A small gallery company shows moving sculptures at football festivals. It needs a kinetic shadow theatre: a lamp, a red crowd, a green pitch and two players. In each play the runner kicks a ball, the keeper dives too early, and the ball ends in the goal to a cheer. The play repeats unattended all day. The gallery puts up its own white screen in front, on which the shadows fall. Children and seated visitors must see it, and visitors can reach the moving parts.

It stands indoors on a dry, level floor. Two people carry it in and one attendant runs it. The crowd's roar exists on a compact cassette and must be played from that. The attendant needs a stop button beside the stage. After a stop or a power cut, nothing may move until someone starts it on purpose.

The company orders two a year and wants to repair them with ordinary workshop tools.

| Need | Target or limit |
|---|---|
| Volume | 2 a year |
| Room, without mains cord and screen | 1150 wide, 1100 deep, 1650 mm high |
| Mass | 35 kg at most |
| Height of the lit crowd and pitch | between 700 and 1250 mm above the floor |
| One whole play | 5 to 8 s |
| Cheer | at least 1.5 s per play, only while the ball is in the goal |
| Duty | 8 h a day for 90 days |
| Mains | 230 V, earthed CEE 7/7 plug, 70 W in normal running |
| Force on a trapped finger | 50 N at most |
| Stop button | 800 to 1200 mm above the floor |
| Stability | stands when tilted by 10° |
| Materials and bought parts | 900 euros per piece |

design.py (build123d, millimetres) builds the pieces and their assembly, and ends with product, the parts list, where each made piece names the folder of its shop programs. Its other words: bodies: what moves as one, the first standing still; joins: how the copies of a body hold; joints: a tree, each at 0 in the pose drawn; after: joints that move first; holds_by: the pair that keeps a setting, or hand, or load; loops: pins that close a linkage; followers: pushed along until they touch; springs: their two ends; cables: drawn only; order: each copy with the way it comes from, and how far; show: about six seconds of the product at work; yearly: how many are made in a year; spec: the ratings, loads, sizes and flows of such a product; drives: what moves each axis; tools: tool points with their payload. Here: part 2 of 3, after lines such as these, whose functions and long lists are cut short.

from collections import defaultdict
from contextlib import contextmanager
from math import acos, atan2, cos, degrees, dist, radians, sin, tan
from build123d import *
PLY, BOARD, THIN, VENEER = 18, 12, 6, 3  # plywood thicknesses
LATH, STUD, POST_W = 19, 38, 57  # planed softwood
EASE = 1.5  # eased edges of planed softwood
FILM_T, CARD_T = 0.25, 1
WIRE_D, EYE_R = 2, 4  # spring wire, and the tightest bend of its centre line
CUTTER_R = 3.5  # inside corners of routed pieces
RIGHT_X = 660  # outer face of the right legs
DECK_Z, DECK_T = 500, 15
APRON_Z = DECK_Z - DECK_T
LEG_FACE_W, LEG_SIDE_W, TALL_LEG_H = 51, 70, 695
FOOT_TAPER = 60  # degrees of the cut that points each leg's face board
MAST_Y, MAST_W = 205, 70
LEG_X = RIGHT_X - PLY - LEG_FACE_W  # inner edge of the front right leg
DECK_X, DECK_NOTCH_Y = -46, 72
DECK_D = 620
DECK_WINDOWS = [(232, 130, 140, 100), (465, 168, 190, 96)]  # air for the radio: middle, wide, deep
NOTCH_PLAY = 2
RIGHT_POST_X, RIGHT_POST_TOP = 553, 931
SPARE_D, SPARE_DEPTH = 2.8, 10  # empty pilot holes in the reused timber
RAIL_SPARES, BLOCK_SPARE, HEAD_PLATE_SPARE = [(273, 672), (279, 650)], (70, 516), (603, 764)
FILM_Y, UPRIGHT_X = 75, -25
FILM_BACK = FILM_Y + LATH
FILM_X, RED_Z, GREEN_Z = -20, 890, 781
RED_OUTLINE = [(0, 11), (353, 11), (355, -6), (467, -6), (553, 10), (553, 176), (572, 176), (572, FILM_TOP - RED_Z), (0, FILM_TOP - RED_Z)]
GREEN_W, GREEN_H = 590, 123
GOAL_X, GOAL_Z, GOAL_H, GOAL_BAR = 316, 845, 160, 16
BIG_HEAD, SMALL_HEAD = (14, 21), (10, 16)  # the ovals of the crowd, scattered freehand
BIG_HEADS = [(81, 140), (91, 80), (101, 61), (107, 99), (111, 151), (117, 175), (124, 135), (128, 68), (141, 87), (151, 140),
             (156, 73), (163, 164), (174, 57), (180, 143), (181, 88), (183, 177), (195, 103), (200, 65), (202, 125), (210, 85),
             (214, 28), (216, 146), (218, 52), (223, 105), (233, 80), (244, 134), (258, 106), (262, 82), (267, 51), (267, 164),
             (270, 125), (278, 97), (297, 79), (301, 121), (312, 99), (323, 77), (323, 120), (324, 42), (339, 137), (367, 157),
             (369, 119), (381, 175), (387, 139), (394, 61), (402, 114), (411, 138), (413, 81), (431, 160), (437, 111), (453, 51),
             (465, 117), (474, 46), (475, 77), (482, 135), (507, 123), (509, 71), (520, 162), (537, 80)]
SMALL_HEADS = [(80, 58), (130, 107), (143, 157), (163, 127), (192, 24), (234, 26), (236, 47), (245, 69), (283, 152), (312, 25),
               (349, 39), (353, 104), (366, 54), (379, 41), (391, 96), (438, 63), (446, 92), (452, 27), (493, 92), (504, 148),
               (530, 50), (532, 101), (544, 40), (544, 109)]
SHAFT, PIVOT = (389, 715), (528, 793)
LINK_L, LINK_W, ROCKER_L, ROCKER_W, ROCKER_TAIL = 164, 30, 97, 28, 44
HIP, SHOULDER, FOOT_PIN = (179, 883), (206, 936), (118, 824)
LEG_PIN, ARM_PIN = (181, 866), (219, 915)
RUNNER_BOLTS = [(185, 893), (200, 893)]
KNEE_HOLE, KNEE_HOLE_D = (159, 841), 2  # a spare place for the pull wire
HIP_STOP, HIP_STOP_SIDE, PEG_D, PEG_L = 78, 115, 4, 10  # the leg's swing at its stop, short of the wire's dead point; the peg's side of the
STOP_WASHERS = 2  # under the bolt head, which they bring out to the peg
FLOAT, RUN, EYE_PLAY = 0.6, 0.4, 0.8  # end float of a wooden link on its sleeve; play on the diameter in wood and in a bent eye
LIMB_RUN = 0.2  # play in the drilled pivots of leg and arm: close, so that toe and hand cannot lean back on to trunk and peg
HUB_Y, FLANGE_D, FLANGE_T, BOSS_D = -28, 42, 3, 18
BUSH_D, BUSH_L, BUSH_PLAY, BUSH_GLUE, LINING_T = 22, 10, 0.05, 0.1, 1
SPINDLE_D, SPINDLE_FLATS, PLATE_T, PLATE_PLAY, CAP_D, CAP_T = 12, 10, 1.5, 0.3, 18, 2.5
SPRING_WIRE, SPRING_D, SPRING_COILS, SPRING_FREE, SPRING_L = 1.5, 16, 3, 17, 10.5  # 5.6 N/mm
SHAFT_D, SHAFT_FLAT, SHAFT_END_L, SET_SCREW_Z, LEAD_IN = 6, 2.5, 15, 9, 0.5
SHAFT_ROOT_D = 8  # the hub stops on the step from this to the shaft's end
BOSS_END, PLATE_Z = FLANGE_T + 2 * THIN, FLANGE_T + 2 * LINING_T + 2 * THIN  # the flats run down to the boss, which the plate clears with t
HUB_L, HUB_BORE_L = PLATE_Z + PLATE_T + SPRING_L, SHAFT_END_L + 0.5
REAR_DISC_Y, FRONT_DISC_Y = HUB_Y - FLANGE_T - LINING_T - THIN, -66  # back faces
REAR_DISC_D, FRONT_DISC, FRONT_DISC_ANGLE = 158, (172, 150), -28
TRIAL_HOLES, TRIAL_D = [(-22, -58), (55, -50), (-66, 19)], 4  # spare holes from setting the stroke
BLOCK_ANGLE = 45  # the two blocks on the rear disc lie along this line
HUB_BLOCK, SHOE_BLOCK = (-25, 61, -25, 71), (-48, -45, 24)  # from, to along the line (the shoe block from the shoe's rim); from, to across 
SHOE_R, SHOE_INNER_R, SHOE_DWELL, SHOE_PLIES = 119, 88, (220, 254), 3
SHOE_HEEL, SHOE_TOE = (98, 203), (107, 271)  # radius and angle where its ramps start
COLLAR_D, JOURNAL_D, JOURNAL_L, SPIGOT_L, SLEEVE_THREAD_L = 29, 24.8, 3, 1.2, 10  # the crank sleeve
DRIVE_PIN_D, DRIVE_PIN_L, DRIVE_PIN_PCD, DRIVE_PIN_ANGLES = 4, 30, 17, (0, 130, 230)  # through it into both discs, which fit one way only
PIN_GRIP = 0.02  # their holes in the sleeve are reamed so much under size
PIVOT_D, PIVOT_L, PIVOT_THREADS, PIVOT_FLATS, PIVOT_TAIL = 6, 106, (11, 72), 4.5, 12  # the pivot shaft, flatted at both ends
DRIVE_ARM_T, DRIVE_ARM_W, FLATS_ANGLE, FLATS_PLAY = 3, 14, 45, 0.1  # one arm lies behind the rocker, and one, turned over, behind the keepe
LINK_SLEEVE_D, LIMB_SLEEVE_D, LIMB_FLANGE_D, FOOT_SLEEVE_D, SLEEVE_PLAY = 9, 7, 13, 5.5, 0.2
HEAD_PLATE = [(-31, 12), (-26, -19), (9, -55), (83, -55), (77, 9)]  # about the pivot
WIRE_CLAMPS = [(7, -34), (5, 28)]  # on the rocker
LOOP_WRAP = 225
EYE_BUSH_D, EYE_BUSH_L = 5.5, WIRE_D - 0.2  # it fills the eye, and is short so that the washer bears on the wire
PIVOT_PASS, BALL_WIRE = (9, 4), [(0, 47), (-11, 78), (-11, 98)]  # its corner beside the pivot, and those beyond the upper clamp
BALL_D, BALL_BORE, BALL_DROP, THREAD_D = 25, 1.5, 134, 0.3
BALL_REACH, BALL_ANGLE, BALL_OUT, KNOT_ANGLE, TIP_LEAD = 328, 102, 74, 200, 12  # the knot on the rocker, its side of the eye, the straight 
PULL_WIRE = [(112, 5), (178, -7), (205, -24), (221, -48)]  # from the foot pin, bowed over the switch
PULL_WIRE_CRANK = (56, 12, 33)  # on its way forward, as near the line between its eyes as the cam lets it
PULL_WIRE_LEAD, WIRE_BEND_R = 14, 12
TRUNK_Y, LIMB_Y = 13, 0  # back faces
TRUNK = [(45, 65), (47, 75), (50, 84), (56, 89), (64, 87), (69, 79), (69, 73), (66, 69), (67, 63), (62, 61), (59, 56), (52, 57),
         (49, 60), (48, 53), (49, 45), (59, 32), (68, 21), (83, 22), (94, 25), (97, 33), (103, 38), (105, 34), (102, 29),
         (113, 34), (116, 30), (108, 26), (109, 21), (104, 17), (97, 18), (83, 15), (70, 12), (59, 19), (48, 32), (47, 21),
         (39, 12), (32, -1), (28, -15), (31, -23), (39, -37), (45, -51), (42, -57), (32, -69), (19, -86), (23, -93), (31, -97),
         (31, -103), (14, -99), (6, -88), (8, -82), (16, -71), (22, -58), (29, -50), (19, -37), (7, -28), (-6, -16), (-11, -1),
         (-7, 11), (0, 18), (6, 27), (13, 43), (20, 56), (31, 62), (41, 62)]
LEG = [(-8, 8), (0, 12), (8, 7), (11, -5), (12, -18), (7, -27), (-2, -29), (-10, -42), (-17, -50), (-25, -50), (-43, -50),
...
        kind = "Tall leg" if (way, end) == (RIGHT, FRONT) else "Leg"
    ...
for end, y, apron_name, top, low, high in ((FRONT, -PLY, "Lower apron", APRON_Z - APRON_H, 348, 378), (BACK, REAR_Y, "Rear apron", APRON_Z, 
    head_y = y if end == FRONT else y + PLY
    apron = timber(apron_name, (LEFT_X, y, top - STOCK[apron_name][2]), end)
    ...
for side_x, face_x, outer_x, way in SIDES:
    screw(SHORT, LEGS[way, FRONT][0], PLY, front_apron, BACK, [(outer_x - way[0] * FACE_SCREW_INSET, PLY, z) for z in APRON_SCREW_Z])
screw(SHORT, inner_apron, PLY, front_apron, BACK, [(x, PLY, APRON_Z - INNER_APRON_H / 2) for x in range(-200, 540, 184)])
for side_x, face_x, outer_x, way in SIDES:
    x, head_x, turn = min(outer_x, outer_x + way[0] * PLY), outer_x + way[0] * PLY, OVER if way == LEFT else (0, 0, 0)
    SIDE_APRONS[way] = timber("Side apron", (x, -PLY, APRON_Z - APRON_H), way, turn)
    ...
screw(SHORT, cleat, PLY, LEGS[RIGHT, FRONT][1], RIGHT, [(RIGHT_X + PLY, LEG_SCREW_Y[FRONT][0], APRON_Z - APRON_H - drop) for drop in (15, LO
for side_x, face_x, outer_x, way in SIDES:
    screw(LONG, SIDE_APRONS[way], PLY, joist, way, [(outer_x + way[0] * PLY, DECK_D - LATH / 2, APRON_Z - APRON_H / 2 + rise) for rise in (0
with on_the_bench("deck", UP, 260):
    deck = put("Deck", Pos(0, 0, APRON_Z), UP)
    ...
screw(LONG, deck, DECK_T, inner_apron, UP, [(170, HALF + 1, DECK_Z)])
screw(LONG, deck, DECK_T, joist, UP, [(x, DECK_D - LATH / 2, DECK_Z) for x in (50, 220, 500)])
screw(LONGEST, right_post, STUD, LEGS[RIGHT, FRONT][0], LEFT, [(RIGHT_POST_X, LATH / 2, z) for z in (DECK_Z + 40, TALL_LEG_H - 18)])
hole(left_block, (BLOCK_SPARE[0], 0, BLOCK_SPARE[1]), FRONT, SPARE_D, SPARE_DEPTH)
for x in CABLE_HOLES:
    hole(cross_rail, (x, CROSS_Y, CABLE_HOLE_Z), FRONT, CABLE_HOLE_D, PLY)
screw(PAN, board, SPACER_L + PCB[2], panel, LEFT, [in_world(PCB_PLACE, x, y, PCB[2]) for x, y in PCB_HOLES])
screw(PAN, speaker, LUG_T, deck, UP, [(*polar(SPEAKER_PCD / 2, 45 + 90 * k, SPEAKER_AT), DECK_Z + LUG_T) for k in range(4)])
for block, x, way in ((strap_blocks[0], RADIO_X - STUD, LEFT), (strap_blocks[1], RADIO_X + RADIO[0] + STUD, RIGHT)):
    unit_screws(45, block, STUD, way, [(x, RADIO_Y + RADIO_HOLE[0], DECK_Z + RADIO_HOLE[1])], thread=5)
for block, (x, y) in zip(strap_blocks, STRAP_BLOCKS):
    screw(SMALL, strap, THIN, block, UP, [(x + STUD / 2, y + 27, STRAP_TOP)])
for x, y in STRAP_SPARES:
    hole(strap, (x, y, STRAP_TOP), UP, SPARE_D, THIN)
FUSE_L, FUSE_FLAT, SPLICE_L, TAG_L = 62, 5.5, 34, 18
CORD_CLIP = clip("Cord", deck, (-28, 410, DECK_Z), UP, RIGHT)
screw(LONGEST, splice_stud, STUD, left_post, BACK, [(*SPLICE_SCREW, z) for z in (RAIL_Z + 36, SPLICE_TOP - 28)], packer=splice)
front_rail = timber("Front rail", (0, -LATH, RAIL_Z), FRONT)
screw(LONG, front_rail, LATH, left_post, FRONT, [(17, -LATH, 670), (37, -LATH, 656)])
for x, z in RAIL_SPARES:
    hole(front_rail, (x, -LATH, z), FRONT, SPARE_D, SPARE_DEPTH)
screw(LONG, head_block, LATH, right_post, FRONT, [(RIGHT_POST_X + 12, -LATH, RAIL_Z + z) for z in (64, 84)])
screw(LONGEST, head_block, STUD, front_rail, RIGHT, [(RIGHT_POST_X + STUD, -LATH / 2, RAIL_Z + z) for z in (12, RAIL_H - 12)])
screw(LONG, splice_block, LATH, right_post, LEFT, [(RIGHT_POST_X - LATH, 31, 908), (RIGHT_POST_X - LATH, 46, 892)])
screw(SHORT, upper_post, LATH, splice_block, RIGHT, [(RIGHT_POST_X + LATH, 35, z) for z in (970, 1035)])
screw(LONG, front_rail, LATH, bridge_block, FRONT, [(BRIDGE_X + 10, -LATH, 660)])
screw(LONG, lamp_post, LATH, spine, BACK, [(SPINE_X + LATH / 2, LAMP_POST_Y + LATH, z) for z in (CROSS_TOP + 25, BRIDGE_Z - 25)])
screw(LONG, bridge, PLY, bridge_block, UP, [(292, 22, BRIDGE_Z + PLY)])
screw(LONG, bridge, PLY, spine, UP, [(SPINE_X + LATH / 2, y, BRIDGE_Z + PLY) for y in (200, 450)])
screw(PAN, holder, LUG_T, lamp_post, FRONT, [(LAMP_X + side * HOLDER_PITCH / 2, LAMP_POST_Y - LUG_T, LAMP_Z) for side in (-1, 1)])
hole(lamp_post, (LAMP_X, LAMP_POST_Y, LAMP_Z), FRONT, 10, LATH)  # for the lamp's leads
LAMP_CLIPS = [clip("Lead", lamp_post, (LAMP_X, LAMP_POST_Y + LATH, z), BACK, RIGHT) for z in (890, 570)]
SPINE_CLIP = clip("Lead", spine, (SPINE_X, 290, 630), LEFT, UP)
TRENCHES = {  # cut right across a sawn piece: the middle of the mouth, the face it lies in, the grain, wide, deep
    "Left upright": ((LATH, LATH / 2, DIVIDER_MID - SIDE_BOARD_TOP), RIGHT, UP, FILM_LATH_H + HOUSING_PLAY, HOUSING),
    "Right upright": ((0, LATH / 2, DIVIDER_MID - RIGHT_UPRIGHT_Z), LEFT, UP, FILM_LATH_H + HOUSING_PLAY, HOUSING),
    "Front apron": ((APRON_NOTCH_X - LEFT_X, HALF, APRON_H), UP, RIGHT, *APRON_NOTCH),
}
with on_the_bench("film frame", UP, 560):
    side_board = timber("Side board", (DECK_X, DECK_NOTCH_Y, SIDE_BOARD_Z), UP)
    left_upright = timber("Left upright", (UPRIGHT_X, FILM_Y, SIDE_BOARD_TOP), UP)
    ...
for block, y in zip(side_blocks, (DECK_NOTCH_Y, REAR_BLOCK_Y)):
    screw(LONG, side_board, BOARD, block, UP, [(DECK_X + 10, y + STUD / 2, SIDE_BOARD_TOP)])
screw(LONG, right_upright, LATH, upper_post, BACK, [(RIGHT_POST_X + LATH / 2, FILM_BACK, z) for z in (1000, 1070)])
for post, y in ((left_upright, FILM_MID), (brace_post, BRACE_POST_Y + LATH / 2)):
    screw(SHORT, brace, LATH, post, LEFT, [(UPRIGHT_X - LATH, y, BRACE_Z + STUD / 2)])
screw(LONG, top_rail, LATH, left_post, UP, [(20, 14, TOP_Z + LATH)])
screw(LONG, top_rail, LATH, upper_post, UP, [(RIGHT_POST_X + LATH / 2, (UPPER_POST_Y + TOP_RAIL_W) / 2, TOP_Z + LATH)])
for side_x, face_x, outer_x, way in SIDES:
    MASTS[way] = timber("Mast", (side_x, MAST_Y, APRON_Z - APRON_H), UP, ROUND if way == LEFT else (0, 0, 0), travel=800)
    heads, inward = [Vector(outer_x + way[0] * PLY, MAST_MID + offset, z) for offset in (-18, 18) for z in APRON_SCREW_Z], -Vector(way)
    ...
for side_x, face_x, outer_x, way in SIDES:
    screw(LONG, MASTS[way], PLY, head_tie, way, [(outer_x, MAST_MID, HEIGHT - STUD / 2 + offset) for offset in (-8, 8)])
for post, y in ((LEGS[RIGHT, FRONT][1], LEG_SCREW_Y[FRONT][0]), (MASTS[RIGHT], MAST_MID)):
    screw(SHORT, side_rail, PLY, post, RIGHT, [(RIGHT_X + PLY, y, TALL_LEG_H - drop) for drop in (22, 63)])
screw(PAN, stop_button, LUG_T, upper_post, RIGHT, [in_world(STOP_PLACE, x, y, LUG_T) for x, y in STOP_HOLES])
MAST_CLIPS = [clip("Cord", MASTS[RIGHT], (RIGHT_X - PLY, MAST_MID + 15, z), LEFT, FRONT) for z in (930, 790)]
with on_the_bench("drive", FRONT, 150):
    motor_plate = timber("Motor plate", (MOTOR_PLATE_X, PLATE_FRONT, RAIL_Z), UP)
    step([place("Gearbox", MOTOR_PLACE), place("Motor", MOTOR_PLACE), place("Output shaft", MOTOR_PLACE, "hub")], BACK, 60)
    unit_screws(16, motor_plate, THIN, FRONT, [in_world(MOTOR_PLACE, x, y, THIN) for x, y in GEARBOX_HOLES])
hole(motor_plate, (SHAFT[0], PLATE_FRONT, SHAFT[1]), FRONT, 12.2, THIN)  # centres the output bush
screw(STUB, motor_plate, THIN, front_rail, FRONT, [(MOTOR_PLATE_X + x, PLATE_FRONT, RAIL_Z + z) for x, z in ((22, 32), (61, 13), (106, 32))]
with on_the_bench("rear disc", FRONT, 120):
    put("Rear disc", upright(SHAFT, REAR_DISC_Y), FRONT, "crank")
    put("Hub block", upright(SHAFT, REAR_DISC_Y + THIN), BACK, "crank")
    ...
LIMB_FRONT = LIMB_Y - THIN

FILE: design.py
with on_the_bench("runner", FRONT, 160):
    put("Runner trunk", upright(HIP, TRUNK_Y), FRONT)
    put("Dowel pin 4x10", upright(HIP_PEG, TRUNK_Y + 0.5), FRONT, travel=30)  # short of the hand, which leans toward it as the arm hangs in its play
    for point in RUNNER_BOLTS:
        put("Rod M4x100", upright(point, TRUNK_Y - THIN - NUT[4][1] - 0.5), FRONT, travel=120)
        stack(point, TRUNK_Y - THIN, "frame", "Nut M4")
        for piece, y in (("Washer M4", TRUNK_Y), ("Nut M4", TRUNK_Y + WASHER[4][2]),
                         ("Nut M4", FILM_Y + CARD_T - WASHER[4][2] - NUT[4][1]), ("Washer M4", FILM_Y + CARD_T - WASHER[4][2])):
            put(piece, facing((point[0], y, point[1]), BACK), BACK)
    for body, pivot, pin in (("leg", HIP, LEG_PIN), ("arm", SHOULDER, ARM_PIN)):
        bolt_from_behind("Pan screw M5x30", pivot, TRUNK_Y, "frame")
        sleeve_front = stack(pivot, TRUNK_Y - THIN, "frame", "Limb sleeve")
        with on_the_bench(body, FRONT, 60):
            put(f"Runner {body}", upright(pivot, LIMB_Y), FRONT, body)
            if body == "leg":  # this bolt's head meets the peg in the trunk if the leg is pushed on past its kick
                for washer in range(STOP_WASHERS):
                    put("Washer M5", facing((pin[0], LIMB_Y + washer * WASHER[5][2], pin[1]), BACK), BACK, body)
                bolt_from_behind("Hex bolt M5x30", pin, LIMB_Y + STOP_WASHERS * WASHER[5][2], body)
            else:
                bolt_from_behind("Countersunk screw M5x30", pin, LIMB_Y, body)
            COUPLER_FRONT = stack(pin, LIMB_FRONT, body, "Washer M5", "Nut M5", "Washer M5", "Coupler sleeve")
            if body == "leg":
                bolt_from_behind("Countersunk screw M3x20", FOOT_PIN, LIMB_Y, body)
                foot_front = stack(FOOT_PIN, LIMB_FRONT, body, "Washer M3", "Nut M3", "Eye washer", "Foot sleeve")
        stack(pivot, sleeve_front, "frame", "Washer M5", "Nut M5", "Nut M5")
    COUPLER_Y = COUPLER_FRONT + VENEER + FLOAT / 2
    put("Coupler", upright(LEG_PIN, COUPLER_Y), FRONT, "coupler")
    for body, pin in (("leg", LEG_PIN), ("arm", ARM_PIN)):
        stack(pin, COUPLER_FRONT, body, "Washer M5", "Nut M5", "Nut M5")
for x, z in RUNNER_BOLTS:
    hole(divider, (x, FILM_Y + CARD_T, z), FRONT, CLEAR[4], LATH - CARD_T)
    put("Washer M4", facing((x, FILM_BACK, z), BACK), BACK, travel=30)
    put("Lock nut M4", facing((x, FILM_BACK + WASHER[4][2], z), BACK), BACK, travel=30)

# ---- the cam switch
SWITCH_Y = -LATH - BOARD
SWITCH_PLACE = upright(SWITCH_AT, SWITCH_Y)
with on_the_bench("switch", FRONT, 120):
    switch_post = timber("Switch post", (SWITCH_POST_X, SWITCH_Y, SWITCH_POST_Z), FRONT)
    step([place("Switch", SWITCH_PLACE), place("Switch lever", SWITCH_PLACE, "lever")], FRONT, 60)
    for z, d, offset in ((SWITCH_AT[1] - SWITCH_PITCH / 2, SETTING_HOLE_D, SETTING_OFFSET), (SWITCH_AT[1] + SWITCH_PITCH / 2, SWITCH_HOLE_D, 0)):
        hole(switch_post, (SWITCH_AT[0] - offset, SWITCH_Y, z), FRONT, d, BOARD)
        put("Pan screw M4x40", upright((SWITCH_AT[0], z), SWITCH_Y - SWITCH_W), FRONT, travel=60)
        put("Switch washer", facing((SWITCH_AT[0], -LATH, z), BACK), BACK, travel=30)
        put("Lock nut M4", facing((SWITCH_AT[0], -LATH + FENDER_T, z), BACK), BACK, travel=30)
    SWITCH_CLIP = clip("Lead", switch_post, (224, -LATH, 730), BACK, LEFT)
    CRIMP_PLACES = [SWITCH_PLACE * Pos(x, y, SWITCH_W / 2) * Rot(0, -90, 0) for x, y in SWITCH_TERMINALS]
    for at, wired in zip(CRIMP_PLACES, (True, False, True)):
        if wired:
            put("Ring crimp", at, LEFT, travel=40)
        put("Terminal screw M4x6", at * Pos(0, 0, CRIMP_T * wired), LEFT, travel=40)
screw(SMALL, switch_post, BOARD, front_rail, FRONT, [(x, SWITCH_Y, z) for x, z in ((224, 672), (222, 652), (246, 672))])

# ---- pull wire and front disc
put("Pull wire", upright(FOOT_PIN, FOOT_WIRE_Y), FRONT, "wire")
stack(FOOT_PIN, foot_front, "leg", "Eye washer", "Lock nut M3")
stack(WIRE_PIN, FRONT_DISC_Y + FENDER_T, "crank", "Crank washer")
with on_the_bench("front disc", FRONT, 60):
    put("Front disc", upright(SHAFT, FRONT_DISC_Y), FRONT, "crank")
    bolt_from_behind("Countersunk screw M6x40", CRANK_PIN, FRONT_DISC_Y, "crank")
    LINK_FRONT = stack(CRANK_PIN, FRONT_DISC_Y - THIN, "crank", "Washer M6", "Nut M6", "Link washer", "Link sleeve")
stack(WIRE_PIN, FRONT_DISC_Y - THIN, "crank", "Nut M6")

# ---- keeper and rocker on one shaft through the head plate; each is driven by an arm on the shaft's flats
with on_the_bench("keeper", FRONT, 120):
    put("Pivot shaft", upright(PIVOT, KEEPER_Y + PIVOT_TAIL, ROCKER_ARM_ANGLE + FLATS_ANGLE), FRONT, "rocker")
    put("Drive arm", upright(PIVOT, KEEPER_Y, KEEPER_ARM_ANGLE) * Rot(180, 0, 0), BACK, "rocker", 30)
    put("Lock nut M6", facing((PIVOT[0], KEEPER_Y + DRIVE_ARM_T, PIVOT[1]), BACK), BACK, "rocker", 30)
    put("Keeper", upright(PIVOT, KEEPER_Y), FRONT, "rocker")
    put("Countersunk screw M3x12", upright(KEEPER_SCREW, KEEPER_Y - VENEER), FRONT, "rocker", 30)
    put("Lock nut M3", facing((KEEPER_SCREW[0], KEEPER_Y + DRIVE_ARM_T, KEEPER_SCREW[1]), BACK), BACK, "rocker", 30)
    put("Tape patch", upright(PIVOT, KEEPER_Y - VENEER), FRONT, "rocker")
    pivot_front = stack(PIVOT, KEEPER_Y - VENEER, "rocker", "Washer M6", "Washer M6", "Pivot sleeve")
    head_plate = put("Head plate", upright(PIVOT, 0), FRONT)
    stack(PIVOT, pivot_front, "rocker", "Washer M6", "Lock nut M6")
screw(LONG, head_plate, PLY, right_post, FRONT, [(RIGHT_POST_X + 15, -PLY, 788), (RIGHT_POST_X + 26, -PLY, 760)])
hole(head_plate, (HEAD_PLATE_SPARE[0], -PLY, HEAD_PLATE_SPARE[1]), FRONT, SPARE_D, SPARE_DEPTH)
stack(PIVOT, ROCKER_Y + DRIVE_ARM_T + NUT[6][1], "rocker", "Nut M6")
ROCKER_PLACE, ROCKER_FRONT = upright(PIVOT, ROCKER_Y, ROCKER_TURN), ROCKER_Y - THIN


def on_rocker(x, y):
    point = in_world(ROCKER_PLACE, x, y, 0)
    return point.X, point.Z


KNOT_AT = in_world(ROCKER_PLACE, *BALL_KNOT, THIN + WIRE_D / 2 + BALL_OUT)
BALL_AT = KNOT_AT + Vector(DOWN) * BALL_DROP
with on_the_bench("rocker", FRONT, 60):
    put("Rocker", ROCKER_PLACE, FRONT, "rocker")
    bolt_from_behind("Countersunk screw M6x45", ROCKER_PIN, ROCKER_Y, "rocker", 60)
    stack(ROCKER_PIN, ROCKER_FRONT, "rocker", "Washer M6", "Nut M6", "Washer M6", "Nut M6", "Link washer", "Link sleeve")
    put("Ball wire", ROCKER_PLACE * Pos(0, 0, THIN + WIRE_D / 2), FRONT, "rocker")
    put("Drive arm", upright(PIVOT, ROCKER_Y + DRIVE_ARM_T, ROCKER_ARM_ANGLE), BACK, "rocker", 30)
    put("Eye washer", upright(on_rocker(*WIRE_CLAMPS[0]), ROCKER_Y + EYE_WASHER[2]), BACK, "rocker", 30)
    for clamp, packing in zip(WIRE_CLAMPS, (EYE_WASHER[2], DRIVE_ARM_T)):
        bolt_from_behind("Pan screw M3x20", on_rocker(*clamp), ROCKER_Y + packing, "rocker")
        stack(on_rocker(*clamp), ROCKER_FRONT, "rocker", "Eye bush")
        stack(on_rocker(*clamp), ROCKER_FRONT - WIRE_D, "rocker", "Eye washer", "Lock nut M3")
stack(PIVOT, ROCKER_FRONT, "rocker", "Washer M6", "Washer M6", "Rocker washer", "Nut M6", "Nut M6")  # the wide washer stands clear of the wire
LINK_Y = LINK_FRONT + THIN + FLOAT / 2
put("Link", upright(CRANK_PIN, LINK_Y, bearing(CRANK_PIN, ROCKER_PIN)), FRONT, "link")
for body, pin in (("crank", CRANK_PIN), ("rocker", ROCKER_PIN)):
    stack(pin, LINK_FRONT, body, "Link washer", "Nut M6", "Nut M6")
put("Ball", Pos(BALL_AT), FRONT, "ball")


# ================================================================ features that pieces share
CORNER, ON_FLOOR = (Align.MIN,) * 3, (Align.CENTER, Align.CENTER, Align.MIN)


def screw_holes(piece):
    """Drills the holes that the layout gives this piece."""
    for mouth, along, d, depth, sink in sorted(HOLES[piece]):
        with Locations(Plane(origin=mouth, z_dir=-Vector(along))):
            if sink:
                CounterSinkHole(d / 2, sink / 2, depth, 90)
            else:
                Hole(d / 2, depth)


def ease_edges(part, grain):
    fillet(part.edges().filter_by(grain), EASE)


def drawn_outline(points, slack=0.7):
    """A freehand outline through these corners: each is rounded by an arc that passes within `slack` of it."""
    corners = [Vector(p) for p in points]
    arcs = []
    for before, corner, after in zip(corners[-1:] + corners, corners, corners[1:] + corners[:1]):
        come, go = corner - before, after - corner
        turn = radians(come.get_angle(go))
        if turn > 0.02:
            reach = min(0.46 * come.length, 0.46 * go.length, slack / tan(turn / 4))
            come, go = come.normalized(), go.normalized()
            arcs.append((corner - come * reach, corner + (go - come).normalized() * reach * tan(turn / 4), corner + go * reach))
    with BuildSketch() as sketch:
        with BuildLine():
            for arc, following in zip(arcs, arcs[1:] + arcs[:1]):
                ThreePointArc(*arc)
                Line(arc[2], following[0])
        make_face()
    return sketch.sketch


def oval(long, short):
    """An oval of four arcs, long along X."""
    a, b = long / 2, short / 2
    end_r = b * b / a + (a - b) / 6
    flank_r = ((a - end_r) ** 2 + b * b - end_r**2) / (2 * (b - end_r))
    x, y = polar(end_r, bearing((0, b - flank_r), (a - end_r, 0)), (a - end_r, 0))
    with BuildSketch() as sketch:
        with BuildLine():
            for s in (1, -1):
                ThreePointArc((s * x, -s * y), (s * a, 0), (s * x, s * y))
                ThreePointArc((s * x, s * y), (0, s * b), (-s * x, s * y))
        make_face()
    return sketch.sketch


def trench(piece):
    mouth, face, grain, wide, deep = TRENCHES[piece]
    with Locations(Plane(origin=mouth, x_dir=grain, z_dir=face)):
        Box(wide, 2 * LATH, 2 * deep, mode=Mode.SUBTRACT)


def shoe_rim():
    """The cam from heel to toe: a ramp, a dwell about the shaft and a ramp."""
    start, end = SHOE_DWELL
    with BuildLine() as rim:
        dwell = CenterArc((0, 0), SHOE_R, start, end - start)
        TangentArc(dwell @ 1, polar(*SHOE_TOE), tangent=dwell % 1)
        TangentArc(dwell @ 0, polar(*SHOE_HEEL), tangent=-(dwell % 0))
    return rim.edges()


def slanted_block(x0, x1, y0, y1):
    with BuildSketch() as sketch:
        with Locations(Rot(0, 0, BLOCK_ANGLE) * Pos((x0 + x1) / 2, (y0 + y1) / 2)):
            RectangleRounded(x1 - x0, y1 - y0, 1.5)
    return sketch.sketch


def sunk_holes(points, thread, z, way):
    """Holes for countersunk screws whose heads lie in the face at z."""
    with Locations(*[Plane(origin=(x, y, z), z_dir=way) for x, y in points]):
        CounterSinkHole(CLEAR[thread] / 2, SINK[thread] / 2, counter_sink_angle=90)


def through_holes(points, d):
    with Locations(*points):
        Hole(d / 2)


def half_section(*points):
    """The section of a round piece, from points (radius, z), to be revolved about Z."""
    with BuildSketch(Plane.XZ) as sketch:
        with BuildLine():
            Polyline(*points, close=True)
        make_face()
    return sketch.sketch


def eye(centre, radius, toward, side, wrap):
    """Three points of a wire eye, from where the wire comes in from `toward` to its cut end; side 1 curls anticlockwise."""
    start = bearing(centre, toward) + side * degrees(acos(radius / dist(centre[:2], toward[:2])))
    return [(*polar(radius, start + side * wrap * share, centre), centre[2]) for share in (0, 0.5, 1)]


def pull_wire_line():
    crank_out = FOOT_WIRE_Y - WIRE_Y  # it is cranked forward from the foot to the gap between the discs
    corners = [(PULL_WIRE_LEAD, 2, 0), PULL_WIRE_CRANK, *[(x, y, crank_out) for x, y in PULL_WIRE]]
    foot = eye((0, 0, 0), (FOOT_SLEEVE_D + EYE_PLAY + WIRE_D) / 2, corners[0], 1, 290)
    crank = eye((*less(WIRE_PIN, FOOT_PIN), crank_out), (JOURNAL_D + EYE_PLAY + WIRE_D) / 2, corners[-1], -1, 310)
    with BuildLine() as line:
        ThreePointArc(*reversed(foot))
        FilletPolyline(foot[0], *corners, crank[0], radius=WIRE_BEND_R)
        ThreePointArc(*crank)
    return Wire(line.edges())

def ball_wire_line():
    """An eye at the lower clamp, a loop round the upper one, and an eye at the tip for the ball's thread."""
    lower, upper = WIRE_CLAMPS
    corners = [(x, y, 0) for x, y in (PIVOT_PASS, *BALL_WIRE)]
    root = eye((*lower, 0), EYE_R, corners[0], -1, 280)
    necks = []
    for side, corner in ((-1, corners[0]), (1, corners[1])):  # the two bends that lead into the loop and out of it
        centre = polar(2 * EYE_R, side * LOOP_WRAP / 2, upper)
        leaves = bearing(centre, eye((*centre, 0), EYE_R, corner, side, 0)[0])
        necks.append(eye((*centre, 0), EYE_R, corner, side, side * (bearing(centre, upper) - leaves) % 360))
    tip_centre = polar(-EYE_R, KNOT_ANGLE, BALL_KNOT)
    lead = (*polar(-TIP_LEAD, BALL_ANGLE, polar(EYE_R, BALL_ANGLE - 90, tip_centre)), BALL_OUT)
    tip = eye((*tip_centre, BALL_OUT), EYE_R, lead, 1, 295)
    with BuildLine() as line:
        ThreePointArc(*reversed(root))
        FilletPolyline(root[0], corners[0], necks[0][0], radius=WIRE_BEND_R)
        ThreePointArc(*necks[0])
        ThreePointArc(necks[0][2], polar(EYE_R, 0, upper), necks[1][2])
        ThreePointArc(*reversed(necks[1]))
        FilletPolyline(necks[1][0], *corners[1:], lead, tip[0], radius=WIRE_BEND_R)
        ThreePointArc(*tip)
    return Wire(line.edges())


# ================================================================ the stand
def leg_face_outline(height):
    """A leg's face board, pointed at the foot."""
    with BuildSketch(Plane.XZ) as sketch:
        Polygon((LEG_FACE_W, 0), (LEG_FACE_W, height), (0, height), (0, LEG_FACE_W * tan(radians(FOOT_TAPER))), align=None)
    return sketch.sketch


def make_tall_leg_face():
    with BuildPart() as part:
        extrude(leg_face_outline(TALL_LEG_H), amount=PLY, dir=BACK)
        screw_holes("Tall leg face")
    return part.part


def make_leg_face():
    with BuildPart() as part:
        extrude(leg_face_outline(APRON_Z), amount=PLY, dir=BACK)
        screw_holes("Leg face")
    return part.part


def make_tall_leg_side():
    with BuildPart() as part:
        Box(*STOCK["Tall leg side"], align=CORNER)
        screw_holes("Tall leg side")
    return part.part


def make_leg_side():
    with BuildPart() as part:
        Box(*STOCK["Leg side"], align=CORNER)
        screw_holes("Leg side")
    return part.part


def make_front_apron():
    with BuildPart() as part:
        Box(*STOCK["Front apron"], align=CORNER)
        trench("Front apron")
        screw_holes("Front apron")
    return part.part


def make_lower_apron():
    with BuildPart() as part:
        Box(*STOCK["Lower apron"], align=CORNER)
        screw_holes("Lower apron")
    return part.part


def make_inner_apron():
    with BuildPart() as part:
        Box(*STOCK["Inner apron"], align=CORNER)
        screw_holes("Inner apron")
    return part.part


def make_rear_apron():
    with BuildPart() as part:
        Box(*STOCK["Rear apron"], align=CORNER)
        screw_holes("Rear apron")
    return part.part


def make_side_apron():
    with BuildPart() as part:
        Box(*STOCK["Side apron"], align=CORNER)
        screw_holes("Side apron")
    return part.part


def make_apron_cleat():
    with BuildPart() as part:
        Box(*STOCK["Apron cleat"], align=CORNER)
        screw_holes("Apron cleat")
    return part.part


def make_stretcher():
    with BuildPart() as part:
        Box(*STOCK["Stretcher"], align=CORNER)
        screw_holes("Stretcher")
    return part.part


def make_side_stretcher():
    with BuildPart() as part:
        Box(*STOCK["Side stretcher"], align=CORNER)
        screw_holes("Side stretcher")
    return part.part


def make_joist():
    with BuildPart() as part:
        Box(*STOCK["Joist"], align=CORNER)
        ease_edges(part, Axis.X)
        screw_holes("Joist")
    return part.part


def make_mast():
    with BuildPart() as part:
        Box(*STOCK["Mast"], align=CORNER)
        screw_holes("Mast")
    return part.part


def make_head_tie():
    with BuildPart() as part:
        Box(*STOCK["Head tie"], align=CORNER)
        ease_edges(part, Axis.X)
        screw_holes("Head tie")
    return part.part


def make_side_rail():
    with BuildPart() as part:
        Box(*STOCK["Side rail"], align=CORNER)
        screw_holes("Side rail")
    return part.part


def make_deck():
    right, leg_notch = RIGHT_X - NOTCH_PLAY, (LEG_X - NOTCH_PLAY, PLY + NOTCH_PLAY)
    mast_notch, left_notch = (right - PLY, MAST_Y + MAST_W + NOTCH_PLAY), (0, DECK_NOTCH_Y)
    with BuildPart() as part:
        with BuildSketch() as plan:
            Polygon((0, 0), (leg_notch[0], 0), leg_notch, (mast_notch[0], leg_notch[1]), mast_notch, (right, mast_notch[1]), (right, DECK_D),
                    (DECK_X, DECK_D), (DECK_X, DECK_NOTCH_Y), left_notch, align=None)
            fillet([v for v in plan.vertices() if (round(v.X), round(v.Y)) in (leg_notch, mast_notch, left_notch)], CUTTER_R)
            for x, y, wide, deep in DECK_WINDOWS:
                with Locations((x, y)):
                    RectangleRounded(wide, deep, 4 * CUTTER_R, mode=Mode.SUBTRACT)
        extrude(amount=DECK_T)
        through_holes([SPEAKER_AT], SPEAKER_HOLE_D)
        through_holes([(SUPPLY_X + SUPPLY[0] / 2, SUPPLY_Y + SUPPLY[1] / 2)], SUPPLY_VENT_D)
        screw_holes("Deck")
    return part.part


# ================================================================ the stage
def make_left_block():
    with BuildPart() as part:
        Box(*STOCK["Left block"], align=CORNER)
        ease_edges(part, Axis.Z)
        screw_holes("Left block")
    return part.part


def make_left_post():
    with BuildPart() as part:
        Box(*STOCK["Left post"], align=CORNER)
        ease_edges(part, Axis.Z)
        screw_holes("Left post")
    return part.part


def make_splice_stud():
    with BuildPart() as part:
        Box(*STOCK["Splice stud"], align=CORNER)
        ease_edges(part, Axis.Z)
        screw_holes("Splice stud")
    return part.part


def make_right_post():
    with BuildPart() as part:
        Box(*STOCK["Right post"], align=CORNER)
        ease_edges(part, Axis.Z)
        screw_holes("Right post")
    return part.part


def make_upper_post():
    with BuildPart() as part:
        Box(*STOCK["Upper post"], align=CORNER)
        ease_edges(part, Axis.Z)
        screw_holes("Upper post")
    return part.part


def make_splice_block():
    with BuildPart() as part:
        Box(*STOCK["Splice block"], align=CORNER)
        ease_edges(part, Axis.Z)
        screw_holes("Splice block")
    return part.part


def make_top_rail():
    with BuildPart() as part:
        Box(*STOCK["Top rail"], align=CORNER)
        ease_edges(part, Axis.X)
        screw_holes("Top rail")
    return part.part


def make_front_rail():
    with BuildPart() as part:
        Box(*STOCK["Front rail"], align=CORNER)
        ease_edges(part, Axis.X)
        screw_holes("Front rail")
    return part.part


def make_head_block():
    with BuildPart() as part:
        Box(*STOCK["Head block"], align=CORNER)
        ease_edges(part, Axis.Z)
        screw_holes("Head block")
    return part.part


def make_side_block():
    with BuildPart() as part:
        Box(*STOCK["Side block"], align=CORNER)
        ease_edges(part, Axis.Z)
        screw_holes("Side block")
    return part.part


def make_side_brace():
    with BuildPart() as part:
        Box(*STOCK["Side brace"], align=CORNER)
        ease_edges(part, Axis.Y)
        screw_holes("Side brace")
    return part.part


def make_brace_post():
    with BuildPart() as part:
        Box(*STOCK["Brace post"], align=CORNER)
        ease_edges(part, Axis.Z)
        screw_holes("Brace post")
    return part.part


def make_left_upright():
    with BuildPart() as part:
        Box(*STOCK["Left upright"], align=CORNER)
        ease_edges(part, Axis.Z)
        trench("Left upright")
        screw_holes("Left upright")
    return part.part


def make_right_upright():
    with BuildPart() as part:
        Box(*STOCK["Right upright"], align=CORNER)
        ease_edges(part, Axis.Z)
        trench("Right upright")
        screw_holes("Right upright")
    return part.part


def make_top_lath():
    with BuildPart() as part:
        Box(*STOCK["Top lath"], align=CORNER)
        ease_edges(part, Axis.X)
        screw_holes("Top lath")
    return part.part


def make_divider():
    with BuildPart() as part:
        Box(*STOCK["Divider"], align=CORNER)
        ease_edges(part, Axis.X)
        screw_holes("Divider")
    return part.part


def make_shelf():
    with BuildPart() as part:
        Box(*STOCK["Shelf"], align=CORNER)
        ease_edges(part, Axis.X)
        screw_holes("Shelf")
    return part.part


def make_strap_block():
    with BuildPart() as part:
        Box(*STOCK["Strap block"], align=CORNER)
        ease_edges(part, Axis.Y)
        screw_holes("Strap block")
    return part.part


def make_bridge_block():
    with BuildPart() as part:
        Box(*STOCK["Bridge block"], align=CORNER)
        ease_edges(part, Axis.Z)
        screw_holes("Bridge block")
    return part.part


def make_lamp_post():
    with BuildPart() as part:
        Box(*STOCK["Lamp post"], align=CORNER)
        ease_edges(part, Axis.Z)
        screw_holes("Lamp post")
    return part.part


def make_splice_plate():
    with BuildPart() as part:
        Box(*STOCK["Splice plate"], align=CORNER)
        screw_holes("Splice plate")
    return part.part


def make_side_board():
    with BuildPart() as part:
        Box(*STOCK["Side board"], align=CORNER)
        screw_holes("Side board")
    return part.part


def make_cross_rail():
    with BuildPart() as part:
        Box(*STOCK["Cross rail"], align=CORNER)
        screw_holes("Cross rail")
    return part.part


def make_shelf_prop():
    with BuildPart() as part:
        Box(*STOCK["Shelf prop"], align=CORNER)
        screw_holes("Shelf prop")
    return part.part


def make_board_panel():
    with BuildPart() as part:
        Box(*STOCK["Board panel"], align=CORNER)
        screw_holes("Board panel")
    return part.part


def make_radio_strap():
    with BuildPart() as part:
        Box(*STOCK["Radio strap"], align=CORNER)
        screw_holes("Radio strap")
    return part.part


def make_spine():
    with BuildPart() as part:
        Box(*STOCK["Spine"], align=CORNER)
        ease_edges(part, Axis.Y)
        screw_holes("Spine")
    return part.part


def make_bridge():
    with BuildPart() as part:
        Box(*STOCK["Bridge"], align=CORNER)
        screw_holes("Bridge")
    return part.part


def make_switch_post():
    with BuildPart() as part:
        Box(*STOCK["Switch post"], align=CORNER)
        screw_holes("Switch post")
    return part.part


def make_motor_plate():
    with BuildPart() as part:
        Box(*STOCK["Motor plate"], align=CORNER)
        screw_holes("Motor plate")
    return part.part


def make_head_plate():
    with BuildPart() as part:
        with BuildSketch() as outline:
            Polygon(*HEAD_PLATE, align=None)
            fillet(outline.vertices(), 2)
        extrude(amount=PLY)
        through_holes([(0, 0)], LINK_SLEEVE_D + RUN)
        screw_holes("Head plate")
    return part.part


# ================================================================ films
def make_red_film():
    with BuildPart() as part:
        with BuildSketch():
            Polygon(*RED_OUTLINE, align=None)
        extrude(amount=FILM_T)
        through_holes(PRICKS["Red film"], STAPLE_D + 0.2)
    return part.part


def make_crowd_film():
    with BuildPart() as part:
        with BuildSketch():
            Polygon(*RED_OUTLINE, align=None)
            for (wide, high), heads in ((BIG_HEAD, BIG_HEADS), (SMALL_HEAD, SMALL_HEADS)):
                head = oval(high, wide)
                with Locations(*heads):
                    add(head, rotation=90, mode=Mode.SUBTRACT)
        extrude(amount=FILM_T)
        through_holes(PRICKS["Crowd film"], STAPLE_D + 0.2)
    return part.part


def make_green_film():
    with BuildPart() as part:
        with BuildSketch():
            Rectangle(GREEN_W, GREEN_H, align=Align.MIN)
            with Locations(*[less(bolt, (FILM_X, GREEN_Z)) for bolt in RUNNER_BOLTS]):
                Circle(WASHER[4][1] / 2 + 1, mode=Mode.SUBTRACT)
        extrude(amount=FILM_T)
        through_holes(PRICKS["Green film"], STAPLE_D + 0.2)
    return part.part


def make_goal():
    with BuildPart() as part:
        with BuildSketch():
            Rectangle(GOAL_BAR, GOAL_H, align=Align.MIN)
            with Locations((0, GOAL_H - GOAL_BAR)):
                Rectangle(RIGHT_POST_X - GOAL_X - 1, GOAL_BAR, align=Align.MIN)
        extrude(amount=CARD_T)
        through_holes(PRICKS["Goal"], STAPLE_D + 0.2)
    return part.part


# ================================================================ crank, link and rocker
def make_hub():
    """The driving half of the clutch: the crank turns on its boss, the flats key the pressure plate, and the cap seats on its end."""
    bore, boss, flange, spindle = SHAFT_D / 2, (BOSS_D - BUSH_PLAY) / 2, FLANGE_D / 2, SPINDLE_D / 2
    with BuildPart() as part:
        revolve(half_section((bore + LEAD_IN, 0), (flange, 0), (flange, FLANGE_T), (boss, FLANGE_T), (boss, BOSS_END - LEAD_IN), (boss - LEAD_IN, BOSS_END),
                             (spindle, BOSS_END), (spindle, HUB_L - LEAD_IN), (spindle - LEAD_IN, HUB_L), (1.5, HUB_L), (1.5, HUB_BORE_L + 1.5),
                             (bore, HUB_BORE_L + 0.6), (bore, LEAD_IN)), Axis.Z)
        with Locations(*[(0, side * (SPINDLE_FLATS / 2 + spindle), BOSS_END) for side in (-1, 1)]):
            Box(SPINDLE_D, SPINDLE_D, HUB_L, align=ON_FLOOR, mode=Mode.SUBTRACT)
        with Locations(Plane(origin=(boss, 0, SET_SCREW_Z), z_dir=RIGHT)):
            Hole(2, boss)
    return part.part


def make_clutch_bush():
    bore, outside = BOSS_D / 2, BUSH_D / 2
    with BuildPart() as part:
        revolve(half_section((bore, 0), (outside, 0), (outside, BUSH_L), (bore, BUSH_L)), Axis.Z)
    return part.part


def make_clutch_lining():
    with BuildPart() as part:
        Cylinder(FLANGE_D / 2, LINING_T, align=ON_FLOOR)
        Hole(BUSH_D / 2)
    return part.part


def make_pressure_plate():
    with BuildPart() as part:
        Cylinder(FLANGE_D / 2, PLATE_T, align=ON_FLOOR)
        with BuildSketch():
            Circle((SPINDLE_D + PLATE_PLAY) / 2)
            Rectangle(2 * SPINDLE_D, SPINDLE_FLATS + PLATE_PLAY, mode=Mode.INTERSECT)
        extrude(amount=PLATE_T, mode=Mode.SUBTRACT)
    return part.part


def make_clutch_spring():
    with BuildPart() as part:
        Cylinder(SPRING_D / 2, SPRING_L, align=ON_FLOOR)
        Hole(SPRING_D / 2 - SPRING_WIRE)
    return part.part


def make_spring_cap():
    with BuildPart() as part:
        Cylinder(CAP_D / 2, CAP_T, align=ON_FLOOR)
        sunk_holes([(0, 0)], 3, CAP_T, UP)
    return part.part


def make_hub_block():
    with BuildPart() as part:
        extrude(slanted_block(*HUB_BLOCK), amount=THIN)
        through_holes([(0, 0)], BUSH_D + BUSH_GLUE)
        sunk_holes([less(WIRE_PIN, SHAFT)], 6, 0, DOWN)
    return part.part


def make_shoe_block():
    """It has the cam's rim: the card plies are glued flush with it, and it backs them on the roller's rear side."""
    along, *across = SHOE_BLOCK
    with BuildPart() as part:
        with BuildSketch():
            with BuildLine():
                add(shoe_rim())
                Polyline(polar(*SHOE_TOE), *[polar(side, BLOCK_ANGLE + 90, polar(along, BLOCK_ANGLE)) for side in across], polar(*SHOE_HEEL))
            make_face()
        extrude(amount=THIN, dir=UP)
        sunk_holes(SHOE_BOLT_POINTS, 4, 0, DOWN)
    return part.part


def make_rear_disc():
    with BuildPart() as part:
        Cylinder(REAR_DISC_D / 2, THIN, align=ON_FLOOR)
        through_holes([(0, 0)], BUSH_D + BUSH_GLUE)
        through_holes(SHOE_BOLT_POINTS, CLEAR[4])
        through_holes([less(WIRE_PIN, SHAFT)], CLEAR[6])
        through_holes(DISC_PINS, DRIVE_PIN_D + 0.1)
    return part.part


def make_front_disc():
    with BuildPart() as part:
        extrude(Rot(0, 0, FRONT_DISC_ANGLE) * oval(*FRONT_DISC), amount=THIN, dir=UP)
        through_holes(TRIAL_HOLES, TRIAL_D)
        through_holes([less(WIRE_PIN, SHAFT)], CLEAR[6])
        sunk_holes([less(CRANK_PIN, SHAFT)], 6, 0, DOWN)
        with Locations(*[Plane(origin=at, z_dir=DOWN) for at in DISC_PINS]):  # blind, from the back
            Hole((DRIVE_PIN_D + 0.1) / 2, DRIVE_PIN_OUT + 0.5)
    return part.part


def make_cam_shoe():
    """One ply of the shoe: a ramp up from the toe, a dwell about the shaft, a ramp down to the heel."""
    end = SHOE_DWELL[1]
    heel, toe = polar(*SHOE_HEEL), polar(*SHOE_TOE)
    inner_start, inner_end = polar(SHOE_INNER_R, SHOE_HEEL[1] + 12), polar(SHOE_INNER_R, end)
    with BuildPart() as part:
        with BuildSketch():
            with BuildLine():
                add(shoe_rim())
                Line(heel, inner_start)
                RadiusArc(inner_start, inner_end, -SHOE_INNER_R)
                Polyline(inner_end, polar(SHOE_INNER_R + 12, end + 5), polar(SHOE_INNER_R + 18, end - 10), polar(SHOE_INNER_R + 22, end - 10),
                         polar(SHOE_INNER_R + 20, end + 4), polar(SHOE_TOE[0] - 5, SHOE_TOE[1] - 2), toe)
            make_face()
        extrude(amount=THIN, dir=UP)
    return part.part


def make_crank_sleeve():
    """Its three pins join the two discs, and the pull wire's eye runs on it. Its rear end is tapped M6, so the rear disc stays clamped when the front one is off."""
    bore, journal, collar, end, shoulder = (6 + SLEEVE_PLAY) / 2, JOURNAL_D / 2, COLLAR_D / 2, CRANK_SLEEVE_L, SPIGOT_L + COLLAR_L
    with BuildPart() as part:
        revolve(half_section((3, 0), (journal - LEAD_IN, 0), (journal, LEAD_IN), (journal, SPIGOT_L), (collar, SPIGOT_L), (collar, shoulder), (journal, shoulder),
                             (journal, end - LEAD_IN), (journal - LEAD_IN, end), (bore, end), (bore, SLEEVE_THREAD_L), (3, SLEEVE_THREAD_L)), Axis.Z)
        through_holes(DRIVE_PINS, DRIVE_PIN_D - PIN_GRIP)
    return part.part


def make_pivot_shaft():
    """Threaded M6 from both ends. The flats end in the shoulders that the two drive arms seat on"""
    radius = PIVOT_D / 2
    with BuildPart() as part:
        revolve(half_section((0, 0), (radius - LEAD_IN, 0), (radius, LEAD_IN), (radius, PIVOT_L - LEAD_IN), (radius - LEAD_IN, PIVOT_L), (0, PIVOT_L)), Axis.Z)
        for start, end in ((0, PIVOT_TAIL), (PIVOT_TAIL + PIVOT_BODY_L, PIVOT_L)):
            with Locations(*[(0, side * (PIVOT_FLATS / 2 + radius), start) for side in (-1, 1)]):
                Box(PIVOT_D, PIVOT_D, end - start, align=ON_FLOOR, mode=Mode.SUBTRACT)
    return part.part


def make_drive_arm():
    with BuildPart() as part:
        with BuildSketch():
            SlotCenterPoint((DRIVE_ARM_L / 2, 0), (0, 0), DRIVE_ARM_W)
        extrude(amount=DRIVE_ARM_T)
        with BuildSketch():
            Circle((PIVOT_D + 2 * FLATS_PLAY) / 2)
            Rectangle(2 * PIVOT_D, PIVOT_FLATS + FLATS_PLAY, rotation=FLATS_ANGLE, mode=Mode.INTERSECT)
        extrude(amount=DRIVE_ARM_T, mode=Mode.SUBTRACT)
        through_holes([(DRIVE_ARM_L, 0)], CLEAR[3])
    return part.part


def make_link():
    with BuildPart() as part:
        with BuildSketch():
            SlotCenterPoint((LINK_L / 2, 0), (0, 0), LINK_W)
        extrude(amount=THIN)
        through_holes([(0, 0), (LINK_L, 0)], LINK_SLEEVE_D + RUN)
    return part.part


def make_rocker():
    with BuildPart() as part:
        with BuildSketch() as outline:
            with Locations((0, ROCKER_TAIL)):
                Rectangle(ROCKER_W, ROCKER_TAIL + ROCKER_L + ROCKER_W / 2, align=(Align.CENTER, Align.MAX))
            fillet(outline.vertices().group_by(Axis.Y)[0], ROCKER_W / 2 - 2)
            fillet(outline.vertices().group_by(Axis.Y)[-1], 2)
        extrude(amount=THIN)
        through_holes([(0, 0)], 6.2)
        through_holes(WIRE_CLAMPS, CLEAR[3])
        sunk_holes([(0, -ROCKER_L)], 6, 0, DOWN)
    return part.part


def sleeve_section(thread, d, length):
    bore = (thread + SLEEVE_PLAY) / 2
    return half_section((bore, 0), (d / 2, 0), (d / 2, length), (bore, length))


def make_link_sleeve():
    with BuildPart() as part:
        revolve(sleeve_section(6, LINK_SLEEVE_D, THICKNESS["Link sleeve"]), Axis.Z)
    return part.part


def make_pivot_sleeve():
    with BuildPart() as part:
        revolve(sleeve_section(6, LINK_SLEEVE_D, THICKNESS["Pivot sleeve"]), Axis.Z)
    return part.part


def make_coupler_sleeve():
    with BuildPart() as part:
        revolve(sleeve_section(5, LIMB_SLEEVE_D, THICKNESS["Coupler sleeve"]), Axis.Z)
    return part.part


def make_foot_sleeve():
    with BuildPart() as part:
        revolve(sleeve_section(3, FOOT_SLEEVE_D, FOOT_SLEEVE_L), Axis.Z)
    return part.part


def make_eye_bush():
    with BuildPart() as part:
        revolve(sleeve_section(3, EYE_BUSH_D, EYE_BUSH_L), Axis.Z)
    return part.part


def make_limb_sleeve():
    """Its flange holds the limb clear of the screw heads on the trunk."""
    with BuildPart() as part:
        revolve(sleeve_section(5, LIMB_SLEEVE_D, THICKNESS["Limb sleeve"]), Axis.Z)
        revolve(sleeve_section(5, LIMB_FLANGE_D, LIMB_FLANGE_L), Axis.Z)
    return part.part


def make_pull_wire():
    line = pull_wire_line()
    with BuildPart() as part:
        with BuildSketch(Plane(origin=line @ 0, z_dir=line % 0)):
            Circle(WIRE_D / 2)
        sweep(path=line)
    return part.part


def make_ball_wire():
    line = ball_wire_line()
    with BuildPart() as part:
        with BuildSketch(Plane(origin=line @ 0, z_dir=line % 0)):
            Circle(WIRE_D / 2)
        sweep(path=line)
    return part.part


# ================================================================ the players
def make_runner_trunk():
    with BuildPart() as part:
        extrude(drawn_outline(TRUNK), amount=THIN, dir=UP)
        through_holes([(0, 0), less(SHOULDER, HIP)], CLEAR[5])
        through_holes([less(bolt, HIP) for bolt in RUNNER_BOLTS], CLEAR[4])
        through_holes([less(HIP_PEG, HIP)], PEG_D - 0.1)
    return part.part


def make_runner_leg():
    with BuildPart() as part:
        extrude(drawn_outline(LEG), amount=THIN, dir=UP)
        through_holes([(0, 0)], LIMB_SLEEVE_D + LIMB_RUN)
        sunk_holes([less(FOOT_PIN, HIP)], 3, 0, DOWN)
        through_holes([less(LEG_PIN, HIP)], CLEAR[5])
        through_holes([less(KNEE_HOLE, HIP)], KNEE_HOLE_D)
    return part.part


def make_runner_arm():
    with BuildPart() as part:
        extrude(drawn_outline(ARM), amount=THIN, dir=UP)
        through_holes([(0, 0)], LIMB_SLEEVE_D + LIMB_RUN)
        sunk_holes([less(ARM_PIN, SHOULDER)], 5, 0, DOWN)
    return part.part


def make_coupler():
    with BuildPart() as part:
        extrude(drawn_outline(COUPLER, slack=1.5), amount=VENEER, dir=UP)
        through_holes([(0, 0), less(ARM_PIN, LEG_PIN)], LIMB_SLEEVE_D + RUN)
    return part.part


def make_keeper():
    with BuildPart() as part:
        extrude(drawn_outline(KEEPER), amount=VENEER, dir=UP)
        extrude(drawn_outline(KEEPER_GAP, slack=1.5), amount=VENEER, dir=UP, mode=Mode.SUBTRACT)
        through_holes([(0, 0)], 6.2)
        sunk_holes([less(KEEPER_SCREW, PIVOT)], 3, VENEER, UP)
    return part.part


def make_ball():
    """The thread passes through it and is knotted underneath."""
    with BuildPart() as part:
        Sphere(BALL_D / 2)
        Hole(BALL_BORE / 2)
    return part.part


def make_relay_board():
    with BuildPart() as part:
        Box(*PCB, align=CORNER)
        through_holes(PCB_HOLES, 3.2)
        through_holes(BOARD_FUSES, 2.7)  # the fuse holders' pegs
        through_holes([(x + k * POLE_PITCH, SOCKET_Y) for x, poles in SOCKETS.values() for k in range(poles)], 1.7)
    return part.part


# ================================================================ bought units
def make_gearbox():
    """Die-cast case of five spur stages; its face is at z = 0, the output bush in front of it."""
    x0, x1, y0, y1 = GEARBOX
    with BuildPart() as part:
        with BuildSketch():
            with Locations(((x0 + x1) / 2, (y0 + y1) / 2)):
                RectangleRounded(x1 - x0, y1 - y0, 7)
        extrude(amount=-GEARBOX_T)
        Cylinder(6, THIN, align=ON_FLOOR)
        Hole(SHAFT_ROOT_D / 2 + 0.02, 20)
        with Locations(*GEARBOX_HOLES):
            Hole(2, 13)
    return part.part


def make_motor():
    with BuildPart() as part:
        with Locations(Plane(origin=(*CAN_AT, -GEARBOX_T), z_dir=DOWN)):
            Cylinder(CAN_D / 2, CAN_L, align=ON_FLOOR)
        fillet(part.edges().sort_by(Axis.Z)[0], 3)
        with Locations(Plane(origin=(*CAN_AT, -GEARBOX_T - CAN_L), z_dir=DOWN)):
            Cylinder(6, 3, align=ON_FLOOR)  # rear bearing
            with Locations((-11, 0), (11, 0)):
                Box(4, 3, 5, align=ON_FLOOR)  # terminals
    return part.part


def make_output_shaft():
    inside, length = 19.8, -LATH - HUB_Y + SHAFT_END_L
    with BuildPart() as part:
        with Locations((0, 0, -inside)):
            Cylinder(SHAFT_ROOT_D / 2 - 0.01, inside - LATH - HUB_Y, align=ON_FLOOR)
            Cylinder(SHAFT_D / 2 - 0.01, inside + length, align=ON_FLOOR)
        chamfer(part.edges().sort_by(Axis.Z)[-1], 0.4)
        with Locations((SHAFT_FLAT, 0, length)):
            Box(SHAFT_D, SHAFT_D, 12, align=(Align.MIN, Align.CENTER, Align.MAX), mode=Mode.SUBTRACT)
    return part.part


def make_switch():
    low, high = -24.6, 24.9
    with BuildPart() as part:
        with BuildSketch():
            Polygon((SWITCH_BASE, low), (14.5, low), (14.5, high), (SWITCH_BASE, high), (SWITCH_BASE, 8.5), (-9.5, 6), (-9.5, -6), (SWITCH_BASE, -8.5), align=None)
        extrude(amount=SWITCH_W)
        with BuildSketch(Plane.XY, Plane.XY.offset(SWITCH_W - 3.5)):  # the cheeks that carry the lever
            Polygon((14.5, 0), (20.5, 2), (20.5, high - 2), (14.5, high), align=None)
        extrude(amount=3.5)
        through_holes([(0, -SWITCH_PITCH / 2), (0, SWITCH_PITCH / 2)], SWITCH_HOLE_D)
        through_holes([SWITCH_HINGE], 2.05)
        with Locations(*[Plane(origin=(x, y, SWITCH_W / 2), z_dir=LEFT) for x, y in SWITCH_TERMINALS]):
            Hole(2, 7)
    return part.part

def make_switch_lever():
    middle = SWITCH_W / 2
    with BuildPart() as part:
        with Locations((19.5, ROLLER_AT[1] - 3.3, middle)):
            Box(1, SWITCH_HINGE[1] - ROLLER_AT[1] + 9, 7, align=(Align.MIN, Align.MIN, Align.CENTER))
        with Locations((*SWITCH_HINGE, middle)):
            Cylinder(1, SWITCH_W)
            Cylinder(2.4, 10.2)
        with BuildSketch(Plane.XY.offset(middle - 3.5), Plane.XY.offset(middle + 2.5)):  # the roller's fork
            with Locations(ROLLER_AT):
                Circle(3.3)
                Rectangle(ROLLER_AT[0] - 20, 6.6, align=(Align.MAX, Align.CENTER))
        extrude(amount=1)
        with Locations((*ROLLER_AT, middle)):
            Cylinder(ROLLER_D / 2, ROLLER_W)
            Cylinder(1.5, 8)
    return part.part


def make_ring_crimp():
    with BuildPart() as part:
        with BuildSketch():
            Circle(4)
            Rectangle(4, CRIMP_NECK + 1, align=(Align.CENTER, Align.MIN))
            Circle(WASHER[4][0] / 2, mode=Mode.SUBTRACT)
        extrude(amount=CRIMP_T)
        with Locations(Pos(0, CRIMP_NECK, CRIMP_T / 2 + 0.3) * Rot(CRIMP_TILT - 90, 0, 0)):
            Cone(0.8, 3, 3, align=ON_FLOOR)
            with Locations((0, 0, 3)):
                Cylinder(3, CRIMP_REACH - 8, align=ON_FLOOR)
    return part.part


def make_crimp_splice():
    with BuildPart() as part:
        revolve(half_section((0, 0), (3.5, 0), (3.5, 9), (2.6, 11), (2.6, SPLICE_L - 11), (3.5, SPLICE_L - 9), (3.5, SPLICE_L), (0, SPLICE_L)), Axis.Z)
    return part.part


def make_fuse_holder():
    with BuildPart() as part:
        revolve(half_section((0, 0), (3.5, 0), (6.5, 24), (6.5, FUSE_L - 3), (4, FUSE_L), (0, FUSE_L)), Axis.Z)
        split(bisect_by=Plane.YZ.offset(FUSE_FLAT), keep=Keep.BOTTOM)  # the side it lies on
    return part.part


def make_cable_tag():
    """A label folded round a lead, its two ends stuck together as a flag."""
    with BuildPart() as part:
        with BuildSketch():
            Circle(LEAD_D / 2 + TAPE_T)
            Rectangle(TAG_L, 2 * TAPE_T, align=(Align.MIN, Align.CENTER))
            Circle(LEAD_D / 2, mode=Mode.SUBTRACT)
        extrude(amount=TAG_L)
    return part.part


def make_mains_plug():
    """CEE 7/7 plug, moulded on the cord: pins 4.8 x 19, 19 apart."""
    with BuildPart() as part:
        revolve(half_section((0, 0), (5, 0), (7, 20), (14, 32), (PLUG_D / 2, 38), (PLUG_D / 2, 56), (0, 56)), Axis.Z)
        with Locations((0, -9.5, 56), (0, 9.5, 56)):
            Cylinder(2.4, 19, align=ON_FLOOR)
    return part.part


def make_power_supply():
    w, d, h = SUPPLY
    with BuildPart() as part:
        Box(w, d, h, align=CORNER)
        fillet(part.edges().filter_by(Axis.X).group_by(Axis.Z)[-1], 1.5)
        with BuildSketch(Plane.XZ):  # vents
            with Locations(*[(w - 60 - 8 * k, z) for k in range(6) for z in (10, 18)], (w - 62, 36), (w - 45, 35), (w - 35, 28)):
                Circle(2)
        extrude(amount=-8, mode=Mode.SUBTRACT)
        with BuildSketch(Plane.YZ.offset(w - 2)):  # seam between cover and end wall
            Rectangle(d, h, align=Align.MIN)
            with Locations((d / 2, h / 2)):
                Rectangle(d - 2, h - 2, mode=Mode.SUBTRACT)
        extrude(amount=0.5, mode=Mode.SUBTRACT)
        with Locations(*SUPPLY_HOLES):
            Hole(2, 10)
        with Locations(Plane(origin=(0, d / 2, h / 2), z_dir=LEFT)):  # gland of the mains cord
            Cylinder(8, 12, align=ON_FLOOR)
        with Locations((0, 105, 34)):  # mains switch
            Box(4, 21, 15, align=(Align.MAX, Align.CENTER, Align.CENTER))
        with Locations(Plane(origin=(0, 105, 13), z_dir=LEFT)):  # cap of the mains fuse
            Cylinder(6, 6, align=ON_FLOOR)
        with Locations((w / 2, d / 2, 0)):  # air inlet, over the hole in the deck
            with GridLocations(8, 1, 6, 1):
                Box(3, 44, 8, align=ON_FLOOR, mode=Mode.SUBTRACT)
        with Locations((0, 22, 30)):  # 12 V terminals
            Box(6, 30, 12, align=(Align.MAX, Align.CENTER, Align.CENTER))
        with Locations((w, d - 25, 16)):
            Box(2, 36, 10, align=(Align.MIN, Align.CENTER, Align.CENTER))
    return part.part


def make_radio_case():
    with BuildPart() as part:
        Box(*RADIO, align=CORNER)
        with Locations(Plane(origin=(0, *RADIO_HOLE), z_dir=LEFT), Plane(origin=(RADIO[0], *RADIO_HOLE), z_dir=RIGHT)):
            Hole(2.5, RADIO_HOLE_DEPTH)
    return part.part


def make_radio_plug():
    with BuildPart() as part:
        Box(*RADIO_PLUG, align=CORNER)
        fillet(part.edges().filter_by(Axis.Y), 2)
    return part.part
